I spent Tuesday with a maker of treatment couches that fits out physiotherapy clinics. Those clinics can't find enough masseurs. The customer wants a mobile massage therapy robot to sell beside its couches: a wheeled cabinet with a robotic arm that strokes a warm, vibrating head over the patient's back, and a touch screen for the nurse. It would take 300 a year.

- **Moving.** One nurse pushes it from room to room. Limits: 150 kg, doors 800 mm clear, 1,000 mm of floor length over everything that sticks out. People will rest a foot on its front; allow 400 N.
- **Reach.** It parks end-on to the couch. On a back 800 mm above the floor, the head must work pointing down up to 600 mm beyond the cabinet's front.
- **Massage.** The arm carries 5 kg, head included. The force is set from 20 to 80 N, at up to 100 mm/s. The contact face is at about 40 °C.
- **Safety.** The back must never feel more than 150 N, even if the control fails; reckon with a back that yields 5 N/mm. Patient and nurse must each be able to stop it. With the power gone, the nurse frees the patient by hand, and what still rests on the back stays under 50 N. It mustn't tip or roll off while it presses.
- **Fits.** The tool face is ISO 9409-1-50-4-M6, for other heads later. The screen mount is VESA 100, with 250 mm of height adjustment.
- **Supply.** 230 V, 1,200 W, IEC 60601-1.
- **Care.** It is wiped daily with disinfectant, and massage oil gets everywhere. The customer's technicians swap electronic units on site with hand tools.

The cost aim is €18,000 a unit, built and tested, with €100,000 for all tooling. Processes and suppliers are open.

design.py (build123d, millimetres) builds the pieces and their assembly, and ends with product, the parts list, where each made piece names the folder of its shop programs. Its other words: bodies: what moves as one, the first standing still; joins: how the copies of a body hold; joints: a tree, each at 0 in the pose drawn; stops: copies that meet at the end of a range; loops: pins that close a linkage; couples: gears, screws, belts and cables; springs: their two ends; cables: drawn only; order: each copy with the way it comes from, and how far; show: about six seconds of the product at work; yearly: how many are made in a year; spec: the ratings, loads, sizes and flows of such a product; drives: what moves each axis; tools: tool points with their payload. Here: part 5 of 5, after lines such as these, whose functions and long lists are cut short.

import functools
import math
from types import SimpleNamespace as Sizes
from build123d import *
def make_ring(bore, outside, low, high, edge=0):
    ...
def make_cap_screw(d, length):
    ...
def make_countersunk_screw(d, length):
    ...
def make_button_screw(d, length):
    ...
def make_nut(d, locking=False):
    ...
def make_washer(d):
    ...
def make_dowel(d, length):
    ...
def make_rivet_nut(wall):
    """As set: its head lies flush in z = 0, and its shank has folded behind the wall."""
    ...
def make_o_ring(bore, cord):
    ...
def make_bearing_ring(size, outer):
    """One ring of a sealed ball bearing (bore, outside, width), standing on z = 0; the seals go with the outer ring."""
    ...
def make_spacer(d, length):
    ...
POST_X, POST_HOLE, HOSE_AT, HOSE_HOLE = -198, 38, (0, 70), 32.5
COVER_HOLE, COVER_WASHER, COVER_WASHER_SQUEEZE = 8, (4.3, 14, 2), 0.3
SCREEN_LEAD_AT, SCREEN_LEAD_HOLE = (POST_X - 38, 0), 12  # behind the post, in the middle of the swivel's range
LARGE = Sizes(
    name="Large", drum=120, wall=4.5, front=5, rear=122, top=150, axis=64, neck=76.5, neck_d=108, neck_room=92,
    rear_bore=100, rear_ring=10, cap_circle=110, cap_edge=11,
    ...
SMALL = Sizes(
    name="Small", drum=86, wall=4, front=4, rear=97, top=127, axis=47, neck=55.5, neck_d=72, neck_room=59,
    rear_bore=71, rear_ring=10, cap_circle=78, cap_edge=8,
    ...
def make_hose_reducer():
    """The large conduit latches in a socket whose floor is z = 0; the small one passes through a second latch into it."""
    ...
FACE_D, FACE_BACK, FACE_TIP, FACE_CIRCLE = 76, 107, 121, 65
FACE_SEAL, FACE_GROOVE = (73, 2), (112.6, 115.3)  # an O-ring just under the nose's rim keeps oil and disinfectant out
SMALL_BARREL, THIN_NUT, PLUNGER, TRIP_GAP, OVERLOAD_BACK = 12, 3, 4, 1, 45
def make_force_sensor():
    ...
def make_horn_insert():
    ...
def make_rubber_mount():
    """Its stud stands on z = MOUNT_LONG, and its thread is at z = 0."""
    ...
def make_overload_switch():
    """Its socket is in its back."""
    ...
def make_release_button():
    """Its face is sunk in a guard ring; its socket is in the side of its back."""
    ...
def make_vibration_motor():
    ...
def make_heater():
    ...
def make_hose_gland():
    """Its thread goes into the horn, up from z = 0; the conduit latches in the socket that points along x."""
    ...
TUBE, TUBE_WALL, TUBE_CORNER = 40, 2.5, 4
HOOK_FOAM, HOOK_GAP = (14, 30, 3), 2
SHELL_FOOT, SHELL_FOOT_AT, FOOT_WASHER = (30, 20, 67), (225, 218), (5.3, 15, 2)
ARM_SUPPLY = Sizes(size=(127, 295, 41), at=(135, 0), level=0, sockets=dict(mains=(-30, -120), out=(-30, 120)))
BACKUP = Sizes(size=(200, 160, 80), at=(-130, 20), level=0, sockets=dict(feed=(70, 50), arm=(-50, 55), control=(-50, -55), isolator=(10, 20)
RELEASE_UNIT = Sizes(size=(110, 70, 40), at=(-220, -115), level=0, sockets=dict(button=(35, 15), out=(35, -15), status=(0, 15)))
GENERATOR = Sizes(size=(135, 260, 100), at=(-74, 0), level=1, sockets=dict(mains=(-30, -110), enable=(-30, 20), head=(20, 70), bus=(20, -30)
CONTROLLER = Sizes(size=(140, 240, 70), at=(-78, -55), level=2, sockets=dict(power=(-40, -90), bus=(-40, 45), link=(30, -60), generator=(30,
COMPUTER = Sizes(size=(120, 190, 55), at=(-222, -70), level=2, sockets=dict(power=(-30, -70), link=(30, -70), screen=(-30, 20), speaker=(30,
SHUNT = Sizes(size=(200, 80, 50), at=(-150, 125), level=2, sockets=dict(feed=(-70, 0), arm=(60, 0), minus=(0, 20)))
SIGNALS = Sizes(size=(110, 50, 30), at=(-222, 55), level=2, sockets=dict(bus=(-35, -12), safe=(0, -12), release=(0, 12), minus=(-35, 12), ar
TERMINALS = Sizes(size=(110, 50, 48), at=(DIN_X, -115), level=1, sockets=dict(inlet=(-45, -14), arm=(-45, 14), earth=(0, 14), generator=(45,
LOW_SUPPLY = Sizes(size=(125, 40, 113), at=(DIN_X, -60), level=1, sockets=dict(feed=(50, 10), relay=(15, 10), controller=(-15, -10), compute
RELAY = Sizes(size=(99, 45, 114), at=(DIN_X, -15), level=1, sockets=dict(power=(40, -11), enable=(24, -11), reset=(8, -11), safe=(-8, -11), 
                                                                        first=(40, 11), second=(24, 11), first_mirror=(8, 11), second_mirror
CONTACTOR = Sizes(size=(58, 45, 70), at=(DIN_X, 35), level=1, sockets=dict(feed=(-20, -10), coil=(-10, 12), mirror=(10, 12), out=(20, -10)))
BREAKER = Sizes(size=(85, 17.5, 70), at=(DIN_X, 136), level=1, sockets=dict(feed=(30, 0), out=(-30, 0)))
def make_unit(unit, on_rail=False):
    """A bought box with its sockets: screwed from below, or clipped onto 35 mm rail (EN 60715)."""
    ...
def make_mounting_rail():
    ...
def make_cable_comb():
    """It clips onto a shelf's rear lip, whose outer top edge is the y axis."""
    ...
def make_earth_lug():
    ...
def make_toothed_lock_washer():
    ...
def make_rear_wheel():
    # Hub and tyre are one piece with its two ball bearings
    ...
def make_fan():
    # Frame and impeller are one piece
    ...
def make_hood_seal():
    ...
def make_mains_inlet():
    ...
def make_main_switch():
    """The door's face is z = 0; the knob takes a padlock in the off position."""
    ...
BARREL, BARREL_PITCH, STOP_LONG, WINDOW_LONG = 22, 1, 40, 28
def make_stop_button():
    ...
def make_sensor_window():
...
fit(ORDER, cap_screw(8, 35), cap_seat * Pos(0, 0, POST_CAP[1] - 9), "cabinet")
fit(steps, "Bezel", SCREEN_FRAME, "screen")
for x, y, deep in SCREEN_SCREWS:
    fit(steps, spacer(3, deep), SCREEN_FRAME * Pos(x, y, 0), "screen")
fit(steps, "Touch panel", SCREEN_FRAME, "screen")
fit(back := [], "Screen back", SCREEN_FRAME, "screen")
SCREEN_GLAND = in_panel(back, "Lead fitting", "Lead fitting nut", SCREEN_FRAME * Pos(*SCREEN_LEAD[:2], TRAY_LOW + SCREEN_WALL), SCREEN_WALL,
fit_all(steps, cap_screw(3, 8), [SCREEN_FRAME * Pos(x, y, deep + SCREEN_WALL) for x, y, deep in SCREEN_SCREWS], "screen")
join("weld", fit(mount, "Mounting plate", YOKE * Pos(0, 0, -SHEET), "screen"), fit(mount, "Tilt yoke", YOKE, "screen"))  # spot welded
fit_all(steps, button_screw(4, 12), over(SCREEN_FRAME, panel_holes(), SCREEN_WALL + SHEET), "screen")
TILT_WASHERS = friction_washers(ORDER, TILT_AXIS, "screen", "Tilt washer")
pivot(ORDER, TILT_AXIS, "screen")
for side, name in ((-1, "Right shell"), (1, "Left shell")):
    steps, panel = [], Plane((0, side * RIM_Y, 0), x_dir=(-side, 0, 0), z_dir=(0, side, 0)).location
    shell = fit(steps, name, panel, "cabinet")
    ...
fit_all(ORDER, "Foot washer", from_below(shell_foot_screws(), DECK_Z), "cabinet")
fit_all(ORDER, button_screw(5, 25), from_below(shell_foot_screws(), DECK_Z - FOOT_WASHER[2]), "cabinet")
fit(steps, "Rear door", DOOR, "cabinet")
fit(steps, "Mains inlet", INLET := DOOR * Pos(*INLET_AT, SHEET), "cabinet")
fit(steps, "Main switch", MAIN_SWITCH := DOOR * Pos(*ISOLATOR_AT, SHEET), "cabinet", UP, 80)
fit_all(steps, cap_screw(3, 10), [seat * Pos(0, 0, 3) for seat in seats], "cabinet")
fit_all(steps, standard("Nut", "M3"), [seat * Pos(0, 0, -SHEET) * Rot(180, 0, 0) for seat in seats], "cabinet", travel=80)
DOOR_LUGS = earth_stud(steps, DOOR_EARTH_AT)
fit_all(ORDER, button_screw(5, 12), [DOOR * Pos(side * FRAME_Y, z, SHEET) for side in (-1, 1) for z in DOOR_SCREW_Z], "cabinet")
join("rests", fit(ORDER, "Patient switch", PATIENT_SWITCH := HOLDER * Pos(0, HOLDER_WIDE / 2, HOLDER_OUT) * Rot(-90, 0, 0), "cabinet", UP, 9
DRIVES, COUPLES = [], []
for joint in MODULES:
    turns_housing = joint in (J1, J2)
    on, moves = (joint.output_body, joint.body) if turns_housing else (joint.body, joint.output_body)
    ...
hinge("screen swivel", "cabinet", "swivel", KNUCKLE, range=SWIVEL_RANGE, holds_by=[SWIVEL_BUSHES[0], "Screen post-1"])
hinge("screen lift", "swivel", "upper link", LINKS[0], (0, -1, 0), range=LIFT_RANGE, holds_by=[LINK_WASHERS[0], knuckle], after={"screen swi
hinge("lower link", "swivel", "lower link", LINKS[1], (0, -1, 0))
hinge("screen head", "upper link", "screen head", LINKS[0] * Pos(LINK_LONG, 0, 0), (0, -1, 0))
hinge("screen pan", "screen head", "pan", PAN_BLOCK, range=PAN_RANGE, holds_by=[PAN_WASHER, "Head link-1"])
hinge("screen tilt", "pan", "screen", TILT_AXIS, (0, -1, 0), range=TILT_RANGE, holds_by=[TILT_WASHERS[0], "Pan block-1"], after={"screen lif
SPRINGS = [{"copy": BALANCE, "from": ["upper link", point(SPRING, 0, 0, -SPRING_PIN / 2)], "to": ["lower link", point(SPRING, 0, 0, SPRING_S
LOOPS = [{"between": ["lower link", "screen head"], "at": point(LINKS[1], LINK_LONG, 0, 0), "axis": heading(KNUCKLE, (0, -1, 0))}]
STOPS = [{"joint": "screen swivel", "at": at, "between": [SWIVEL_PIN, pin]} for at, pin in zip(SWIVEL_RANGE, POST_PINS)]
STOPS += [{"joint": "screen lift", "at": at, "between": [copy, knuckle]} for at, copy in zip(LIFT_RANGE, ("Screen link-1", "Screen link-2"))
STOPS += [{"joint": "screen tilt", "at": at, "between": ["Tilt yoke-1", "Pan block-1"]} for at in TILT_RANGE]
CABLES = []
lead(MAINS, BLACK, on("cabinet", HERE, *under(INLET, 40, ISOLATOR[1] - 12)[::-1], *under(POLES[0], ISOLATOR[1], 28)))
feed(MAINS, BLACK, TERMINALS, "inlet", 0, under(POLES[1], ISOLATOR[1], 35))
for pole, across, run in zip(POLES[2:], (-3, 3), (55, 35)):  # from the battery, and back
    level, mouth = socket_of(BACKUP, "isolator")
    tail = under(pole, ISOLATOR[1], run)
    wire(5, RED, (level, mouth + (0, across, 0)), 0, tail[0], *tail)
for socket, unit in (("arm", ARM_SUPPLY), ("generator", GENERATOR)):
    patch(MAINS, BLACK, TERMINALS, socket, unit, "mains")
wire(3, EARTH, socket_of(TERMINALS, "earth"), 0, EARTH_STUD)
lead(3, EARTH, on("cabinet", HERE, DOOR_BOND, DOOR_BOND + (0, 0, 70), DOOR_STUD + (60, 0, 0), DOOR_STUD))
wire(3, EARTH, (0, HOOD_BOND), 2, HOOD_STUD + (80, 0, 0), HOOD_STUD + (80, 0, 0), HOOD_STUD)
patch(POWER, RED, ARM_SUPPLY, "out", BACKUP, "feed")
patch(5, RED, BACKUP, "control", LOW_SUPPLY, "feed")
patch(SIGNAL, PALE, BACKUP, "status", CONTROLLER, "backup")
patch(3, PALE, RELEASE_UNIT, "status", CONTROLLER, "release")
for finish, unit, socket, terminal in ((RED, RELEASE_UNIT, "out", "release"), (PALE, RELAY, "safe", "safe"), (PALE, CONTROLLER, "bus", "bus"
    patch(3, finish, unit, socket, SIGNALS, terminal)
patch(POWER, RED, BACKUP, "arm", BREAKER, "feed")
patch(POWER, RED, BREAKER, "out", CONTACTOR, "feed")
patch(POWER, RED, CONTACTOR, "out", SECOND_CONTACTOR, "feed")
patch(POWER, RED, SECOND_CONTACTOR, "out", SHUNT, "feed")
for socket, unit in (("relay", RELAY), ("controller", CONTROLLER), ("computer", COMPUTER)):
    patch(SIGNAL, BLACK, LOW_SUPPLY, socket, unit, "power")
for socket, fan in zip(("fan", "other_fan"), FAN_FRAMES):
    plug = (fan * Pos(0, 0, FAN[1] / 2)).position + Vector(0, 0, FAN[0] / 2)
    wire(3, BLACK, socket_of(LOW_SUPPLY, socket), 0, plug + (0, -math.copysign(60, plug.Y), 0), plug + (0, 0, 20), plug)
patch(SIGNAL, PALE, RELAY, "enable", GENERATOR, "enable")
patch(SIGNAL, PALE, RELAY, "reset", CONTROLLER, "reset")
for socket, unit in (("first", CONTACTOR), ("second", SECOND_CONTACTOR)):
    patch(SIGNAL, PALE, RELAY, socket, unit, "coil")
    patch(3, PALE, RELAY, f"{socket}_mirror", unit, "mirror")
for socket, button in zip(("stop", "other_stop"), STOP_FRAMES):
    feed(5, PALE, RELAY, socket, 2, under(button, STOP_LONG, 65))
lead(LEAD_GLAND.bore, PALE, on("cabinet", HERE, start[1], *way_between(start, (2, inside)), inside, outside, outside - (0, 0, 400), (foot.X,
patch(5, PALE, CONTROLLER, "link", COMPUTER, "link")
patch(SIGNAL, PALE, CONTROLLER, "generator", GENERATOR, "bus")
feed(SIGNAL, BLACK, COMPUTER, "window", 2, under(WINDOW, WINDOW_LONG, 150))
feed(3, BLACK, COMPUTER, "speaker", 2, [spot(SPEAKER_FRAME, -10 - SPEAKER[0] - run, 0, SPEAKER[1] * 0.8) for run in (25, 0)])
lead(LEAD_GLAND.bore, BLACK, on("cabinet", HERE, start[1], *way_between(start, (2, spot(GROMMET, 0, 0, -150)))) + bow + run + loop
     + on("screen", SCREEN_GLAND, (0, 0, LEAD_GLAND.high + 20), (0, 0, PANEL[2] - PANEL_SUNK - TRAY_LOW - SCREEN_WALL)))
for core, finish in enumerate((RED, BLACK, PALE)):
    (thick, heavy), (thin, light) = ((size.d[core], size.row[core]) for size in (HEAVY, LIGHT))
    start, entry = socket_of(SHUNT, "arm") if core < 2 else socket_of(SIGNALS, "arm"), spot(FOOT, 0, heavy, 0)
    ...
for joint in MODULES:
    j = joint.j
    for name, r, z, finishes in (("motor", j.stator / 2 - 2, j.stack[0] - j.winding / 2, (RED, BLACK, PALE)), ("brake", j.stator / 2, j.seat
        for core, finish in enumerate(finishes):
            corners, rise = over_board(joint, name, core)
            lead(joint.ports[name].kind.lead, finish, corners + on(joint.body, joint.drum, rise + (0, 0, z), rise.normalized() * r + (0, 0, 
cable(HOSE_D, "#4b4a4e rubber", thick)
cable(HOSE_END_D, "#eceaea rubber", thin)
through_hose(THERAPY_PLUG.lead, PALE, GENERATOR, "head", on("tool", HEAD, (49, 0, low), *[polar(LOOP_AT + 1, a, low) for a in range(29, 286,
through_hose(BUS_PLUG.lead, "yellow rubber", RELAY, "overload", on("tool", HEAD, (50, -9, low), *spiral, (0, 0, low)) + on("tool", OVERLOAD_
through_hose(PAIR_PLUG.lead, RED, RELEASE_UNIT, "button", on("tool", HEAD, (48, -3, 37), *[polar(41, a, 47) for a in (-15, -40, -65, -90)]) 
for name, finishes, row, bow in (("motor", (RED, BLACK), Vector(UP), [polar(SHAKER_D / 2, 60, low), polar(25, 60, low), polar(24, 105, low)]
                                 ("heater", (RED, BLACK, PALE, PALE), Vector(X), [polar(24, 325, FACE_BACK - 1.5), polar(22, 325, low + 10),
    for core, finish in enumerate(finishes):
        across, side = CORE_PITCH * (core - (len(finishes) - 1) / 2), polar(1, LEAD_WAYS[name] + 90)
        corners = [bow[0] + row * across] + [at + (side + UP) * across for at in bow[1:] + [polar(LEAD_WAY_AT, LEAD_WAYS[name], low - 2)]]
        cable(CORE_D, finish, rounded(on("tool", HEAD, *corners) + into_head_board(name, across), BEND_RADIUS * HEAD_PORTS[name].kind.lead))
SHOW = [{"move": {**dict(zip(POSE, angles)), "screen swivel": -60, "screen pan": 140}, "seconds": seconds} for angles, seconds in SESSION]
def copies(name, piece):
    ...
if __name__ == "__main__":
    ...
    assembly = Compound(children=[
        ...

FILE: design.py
        *copies("Force sensor", make_force_sensor()),  # Force sensor
        *copies("Vibration motor", make_vibration_motor()),  # Vibration motor
        *copies("Rubber mount", make_rubber_mount()),  # Rubber mount
        *copies("Overload switch", make_overload_switch()),  # Overload switch
        *copies("Thin nut", make_panel_nut(SMALL_BARREL, THIN_NUT, 1.5)),  # Thin nut
        *copies("Heater", make_heater()),  # Heater
        *copies("Horn insert", make_horn_insert()),  # Horn insert
        *copies("Hose gland", make_hose_gland()),  # Hose gland
        *copies("Hose reducer", make_hose_reducer()),  # Hose reducer
        *copies("Hose fitting", make_fitting(HOSE_FITTING)),  # Hose fitting
        *copies("Hose fitting nut", make_panel_nut(HOSE_FITTING.thread)),  # Hose fitting nut
        *copies("Lead fitting", make_fitting(LEAD_GLAND)),  # Lead fitting
        *copies("Lead fitting nut", make_panel_nut(LEAD_GLAND.thread)),  # Lead fitting nut
        *copies("Touch panel", make_touch_panel()),  # Touch panel
        *copies("Swivel bush", make_swivel_bush()),  # Swivel bush
        *copies("Tilt washer", make_ring(*TILT_WASHER[:2], 0, TILT_WASHER[2])),  # Tilt washer
        *copies("Balance spring", make_balance_spring(SPRING_SPAN)),  # Balance spring
        *copies("Spring pin", make_spring_pin()),  # Spring pin
        *copies("Post pin", make_dowel(STOP_PIN, POST_PIN[0])),  # Post pin
        *copies("Knuckle pin", make_dowel(STOP_PIN, KNUCKLE_PIN[0])),  # Knuckle pin
        *copies("Rivet nut", make_rivet_nut(TUBE_WALL)),  # Rivet nut
        *copies("Rear wheel", make_rear_wheel()),  # Rear wheel
        *copies("Wheel washer", make_ring(8.4, 24, 0, 2)),  # Wheel washer
        *copies("Castor stem", make_castor_stem()),  # Castor stem
        *copies("Castor fork", make_castor_fork()),  # Castor fork
        *copies("Castor wheels", make_castor_wheels()),  # Castor wheels
        *copies("Castor tyre", make_castor_tyre()),  # Castor tyre
        *copies("Arm supply", make_unit(ARM_SUPPLY)),  # Arm supply
        *copies("Backup unit", make_unit(BACKUP)),  # Backup unit
        *copies("Release unit", make_unit(RELEASE_UNIT)),  # Release unit
        *copies("Signal terminals", make_unit(SIGNALS)),  # Signal terminals
        *copies("Generator", make_unit(GENERATOR)),  # Generator
        *copies("Controller", make_unit(CONTROLLER)),  # Controller
        *copies("Computer", make_unit(COMPUTER)),  # Computer
        *copies("Shunt regulator", make_unit(SHUNT)),  # Shunt regulator
        *copies("Terminal block", make_unit(TERMINALS, on_rail=True)),  # Terminal block
        *copies("Control supply", make_unit(LOW_SUPPLY, on_rail=True)),  # Control supply
        *copies("Safety relay", make_unit(RELAY, on_rail=True)),  # Safety relay
        *copies("Contactor", make_unit(CONTACTOR, on_rail=True)),  # Contactor
        *copies("Breaker", make_unit(BREAKER, on_rail=True)),  # Breaker
        *copies("Cable comb", make_cable_comb()),  # Cable comb
        *copies("Mounting rail", make_mounting_rail()),  # Mounting rail
        *copies("Fan", make_fan()),  # Fan
        *copies("Mains inlet", make_mains_inlet()),  # Mains inlet
        *copies("Main switch", make_main_switch()),  # Main switch
        *copies("Earth lug", make_earth_lug()),  # Earth lug
        *copies("Toothed lock washer", make_toothed_lock_washer()),  # Toothed lock washer
        *copies("Stop button", make_stop_button()),  # Stop button
        *copies("Release button", make_release_button()),  # Release button
        *copies("Patient switch", make_patient_switch()),  # Patient switch
        *copies("Switch holder", make_switch_holder()),  # Switch holder
        *copies("Hood seal", make_hood_seal()),  # Hood seal
        *copies("Hook foam", make_ring(*HOOK_FOAM[:2], -HOOK_FOAM[2], 0)),  # Hook foam
        *copies("Cover washer", make_ring(*COVER_WASHER[:2], 0, COVER_WASHER[2])),  # Cover washer
        *copies("Foot washer", make_ring(*FOOT_WASHER[:2], 0, FOOT_WASHER[2])),  # Foot washer
        *copies("Lead clip", make_lead_clip()),  # Lead clip
        *copies("Sensor window", make_sensor_window()),  # Sensor window
        *copies("Panel nut", make_panel_nut(BARREL)),  # Panel nut
        *copies("Speaker", make_speaker()),  # Speaker

        *copies("Post grommet", make_grommet(POST_D - 0.4, POST_HOLE, 44, 24)),  # Post grommet
        *copies("Lead grommet", make_grommet(5.6, SCREEN_LEAD_HOLE, 17, 3)),  # Lead grommet
        *copies("Bearing 6808 inner ring", make_bearing_ring(LARGE.front_bearing, outer=False)),  # Bearing 6808 inner ring
        *copies("Bearing 6808 outer ring", make_bearing_ring(LARGE.front_bearing, outer=True)),  # Bearing 6808 outer ring
        *copies("Bearing 6807 inner ring", make_bearing_ring(LARGE.rear_bearing, outer=False)),  # Bearing 6807 inner ring
        *copies("Bearing 6807 outer ring", make_bearing_ring(LARGE.rear_bearing, outer=True)),  # Bearing 6807 outer ring
        *copies("Bearing 6704 inner ring", make_bearing_ring(SMALL.rear_bearing, outer=False)),  # Bearing 6704 inner ring
        *copies("Bearing 6704 outer ring", make_bearing_ring(SMALL.rear_bearing, outer=True)),  # Bearing 6704 outer ring
        *copies("Spacer M3x5", make_spacer(3, 5)),  # Spacer M3x5
        *copies("Spacer M2.5x5", make_spacer(2.5, 5)),  # Spacer M2.5x5
        *copies("Bearing 6705 inner ring", make_bearing_ring(SMALL.front_bearing, outer=False)),  # Bearing 6705 inner ring
        *copies("Bearing 6705 outer ring", make_bearing_ring(SMALL.front_bearing, outer=True)),  # Bearing 6705 outer ring
        *copies("Bearing 6700 inner ring", make_bearing_ring(SMALL.tube_bearing, outer=False)),  # Bearing 6700 inner ring
        *copies("Bearing 6700 outer ring", make_bearing_ring(SMALL.tube_bearing, outer=True)),  # Bearing 6700 outer ring
        *copies("Spacer M4x20", make_spacer(4, 20)),  # Spacer M4x20
        *copies("Spacer M3x8", make_spacer(3, 8)),  # Spacer M3x8
        *copies("Spacer M3x20", make_spacer(3, 20)),  # Spacer M3x20
        *copies("Spacer M3x15", make_spacer(3, 15)),  # Spacer M3x15
        *copies("Button screw M8x16", make_button_screw(8, 16)),  # Button screw M8x16
        *copies("Lock nut M12", make_nut(12, locking=True)),  # Lock nut M12
        *copies("Cap screw M10x50", make_cap_screw(10, 50)),  # Cap screw M10x50
        *copies("Cap screw M4x16", make_cap_screw(4, 16)),  # Cap screw M4x16
        *copies("Button screw M5x10", make_button_screw(5, 10)),  # Button screw M5x10
        *copies("Button screw M4x10", make_button_screw(4, 10)),  # Button screw M4x10
        *copies("Nut M5", make_nut(5)),  # Nut M5
        *copies("Button screw M5x12", make_button_screw(5, 12)),  # Button screw M5x12
        *copies("Cap screw M8x20", make_cap_screw(8, 20)),  # Cap screw M8x20
        *copies("Countersunk screw M4x12", make_countersunk_screw(4, 12)),  # Countersunk screw M4x12
        *copies("Cap screw M6x20", make_cap_screw(6, 20)),  # Cap screw M6x20
        *copies("Cap screw M3x10", make_cap_screw(3, 10)),  # Cap screw M3x10
        *copies("Cap screw M3x20", make_cap_screw(3, 20)),  # Cap screw M3x20
        *copies("Cap screw M4x12", make_cap_screw(4, 12)),  # Cap screw M4x12
        *copies("Dowel 5x12", make_dowel(5, 12)),  # Dowel 5x12
        *copies("Cap screw M3x6", make_cap_screw(3, 6)),  # Cap screw M3x6
        *copies("O-ring 96x1.5", make_o_ring(96, 1.5)),  # O-ring 96x1.5
        *copies("Cap screw M2.5x8", make_cap_screw(2.5, 8)),  # Cap screw M2.5x8
        *copies("Cap screw M3x12", make_cap_screw(3, 12)),  # Cap screw M3x12
        *copies("Cap screw M2.5x16", make_cap_screw(2.5, 16)),  # Cap screw M2.5x16
        *copies("Dowel 3x10", make_dowel(3, 10)),  # Dowel 3x10
        *copies("Cap screw M5x16", make_cap_screw(5, 16)),  # Cap screw M5x16
        *copies("O-ring 63x1.5", make_o_ring(63, 1.5)),  # O-ring 63x1.5
        *copies("Countersunk screw M5x12", make_countersunk_screw(5, 12)),  # Countersunk screw M5x12
        *copies("Dowel 6x20", make_dowel(6, 20)),  # Dowel 6x20
        *copies("Cap screw M8x30", make_cap_screw(8, 30)),  # Cap screw M8x30
        *copies("Countersunk screw M3x8", make_countersunk_screw(3, 8)),  # Countersunk screw M3x8
        *copies("Cap screw M3x8", make_cap_screw(3, 8)),  # Cap screw M3x8
        *copies("Dowel 6x16", make_dowel(6, 16)),  # Dowel 6x16
        *copies("Countersunk screw M3x12", make_countersunk_screw(3, 12)),  # Countersunk screw M3x12
        *copies("Countersunk screw M3x10", make_countersunk_screw(3, 10)),  # Countersunk screw M3x10
        *copies("Cap screw M3x16", make_cap_screw(3, 16)),  # Cap screw M3x16
        *copies("Friction washer M6", make_washer(6)),  # Friction washer M6
        *copies("Button screw M6x45", make_button_screw(6, 45)),  # Button screw M6x45
        *copies("Lock nut M6", make_nut(6, locking=True)),  # Lock nut M6
        *copies("E-clip 5", make_e_clip()),  # E-clip 5
        *copies("Friction washer M8", make_washer(8)),  # Friction washer M8
        *copies("Button screw M8x70", make_button_screw(8, 70)),  # Button screw M8x70
        *copies("Lock nut M8", make_nut(8, locking=True)),  # Lock nut M8
        *copies("Cap screw M8x35", make_cap_screw(8, 35)),  # Cap screw M8x35
        *copies("Button screw M4x12", make_button_screw(4, 12)),  # Button screw M4x12
        *copies("Nut M3", make_nut(3)),  # Nut M3
        *copies("Cap screw M4x25", make_cap_screw(4, 25)),  # Cap screw M4x25
        *copies("Cap screw M5x25", make_cap_screw(5, 25)),  # Cap screw M5x25
        *copies("Button screw M5x25", make_button_screw(5, 25)),  # Button screw M5x25
        *copies("Cap screw M3x5", make_cap_screw(3, 5)),  # Cap screw M3x5
        *copies("Cap screw M2.5x5", make_cap_screw(2.5, 5)),  # Cap screw M2.5x5
        *copies("Countersunk screw M4x8", make_countersunk_screw(4, 8)),  # Countersunk screw M4x8
        *copies("Dowel 4x10", make_dowel(4, 10)),  # Dowel 4x10
        *copies("Dowel 3x8", make_dowel(3, 8)),  # Dowel 3x8
        *copies("O-ring 73x2", make_o_ring(*FACE_SEAL)),  # O-ring 73x2
    ])

product = {
    "name": "Mobile massage therapy robot",
    "yearly": 300,
    "pieces": PIECES,
    "bodies": BODIES,
    "joins": JOINS,
    "joints": JOINTS,
    "loops": LOOPS,
    "stops": STOPS,
    "springs": SPRINGS,
    "couples": COUPLES,
    "drives": DRIVES,
    "tools": [{"on": "Therapy face-1", "at": point(HEAD, 0, 0, FACE_TIP), "payload_kg": 5}],
    # 230 V, 6 A: inlet (fuses, filter) > main switch > terminal block > arm supply and generator, on three-core leads; earth to a stud on the base plate, and on to door and hood.
    # The main switch's other two poles cut the battery off the backup unit: off, and locked off, there is no 48 V and nothing drains.
    # 48 V, 21 A: arm supply > backup unit > electronic 16 A breaker > two contactors in series > shunt regulator > red and black leads (2.5 mm2) from drive board to drive board, J1 to J3
    #   > 8 A fuse on J3's board > leads of 0.5 mm2, J4 to J6 > force sensor. Each board fuses its own bridge (large 15 A, small 5 A), and its logic and brake (0.5 A). Minus is never switched.
    # 24 V, 6.5 A: backup unit > control supply > controller, computer (which feeds the screen), safety relay and both fans, each on a two-core lead.
    # 24 V, 2.5 A, isolated: generator > four-core therapy lead (24 V and RS-485) in the hose > head board > vibration motor and heater, each on a red and a black lead with a plug.
    # Each motor: the three-phase bridge of its own drive board (large 20 A peak, small 8 A), by three cores and a plug.
    # Each brake: the brake switch of the same board, by a two-core lead and a plug; it closes when SAFE or the 48 V is cut.
    # Encoders: two nonius chips under each drive board, each over the tracks of its own ring, read motor and output to 18 bits, with no cable.
    # The grey lead from the signal terminals, from board to board and on to the force sensor, has four cores: the CAN pair, SAFE and AUX. SAFE and AUX return by the arm's minus.
    # CAN: controller > grey lead, terminated in the controller and the sensor; controller > safety relay (status and reset); controller > generator, whose gateway speaks RS-485 to the head.
    # Ethernet: controller > computer. Distance sensor, speaker and screen: the computer, each on its own lead.
    # Stop buttons, patient's switch and the head's overload switch (100 N, on the yellow lead in the hose): two break contacts each > safety relay, with no processor of the arm between.
    #   Within 10 ms it cuts the generator, drops both contactors, and takes the 24 V off SAFE, on which every board's gates turn its bridge off and close its brake. Nothing moves after a trip.
    #   At 100 mm/s, with 30 ms for the brakes, the head goes 4 further: 120 N on a back that yields 5 N/mm. The relay resets, from the screen, only while both mirror contacts are closed.
    # The force sensor only sets the massage force, 20 to 80 N.
    # Mains failure or a pulled plug: the arm stops, and its brakes close. For three minutes the nurse can lift it by a hold-to-run key on the screen; then the backup unit shuts down.
    # With the arm dead or tripped: button on the head > red lead in the hose > release unit, with cells of its own > AUX > coils and brake switches of J4 to J6, past their processors.
    #   J1 to J3 stay braked and carry the arm. The wrist weighs 3.5 N m on J4, which is 34 N on the back at most; swung 45 degrees about J5 by one hand, the face rises 63.
    "cables": CABLES,
    "order": ORDER,
    "show": SHOW,
    "spec": {"grams": 130000, "volts": 230, "watts": 1200, "hot": {"Heater-1": 45}, "mates": [["Mounting plate-1", "VESA 100"], ["Tool flange-1", "PCD 50"]]},
}
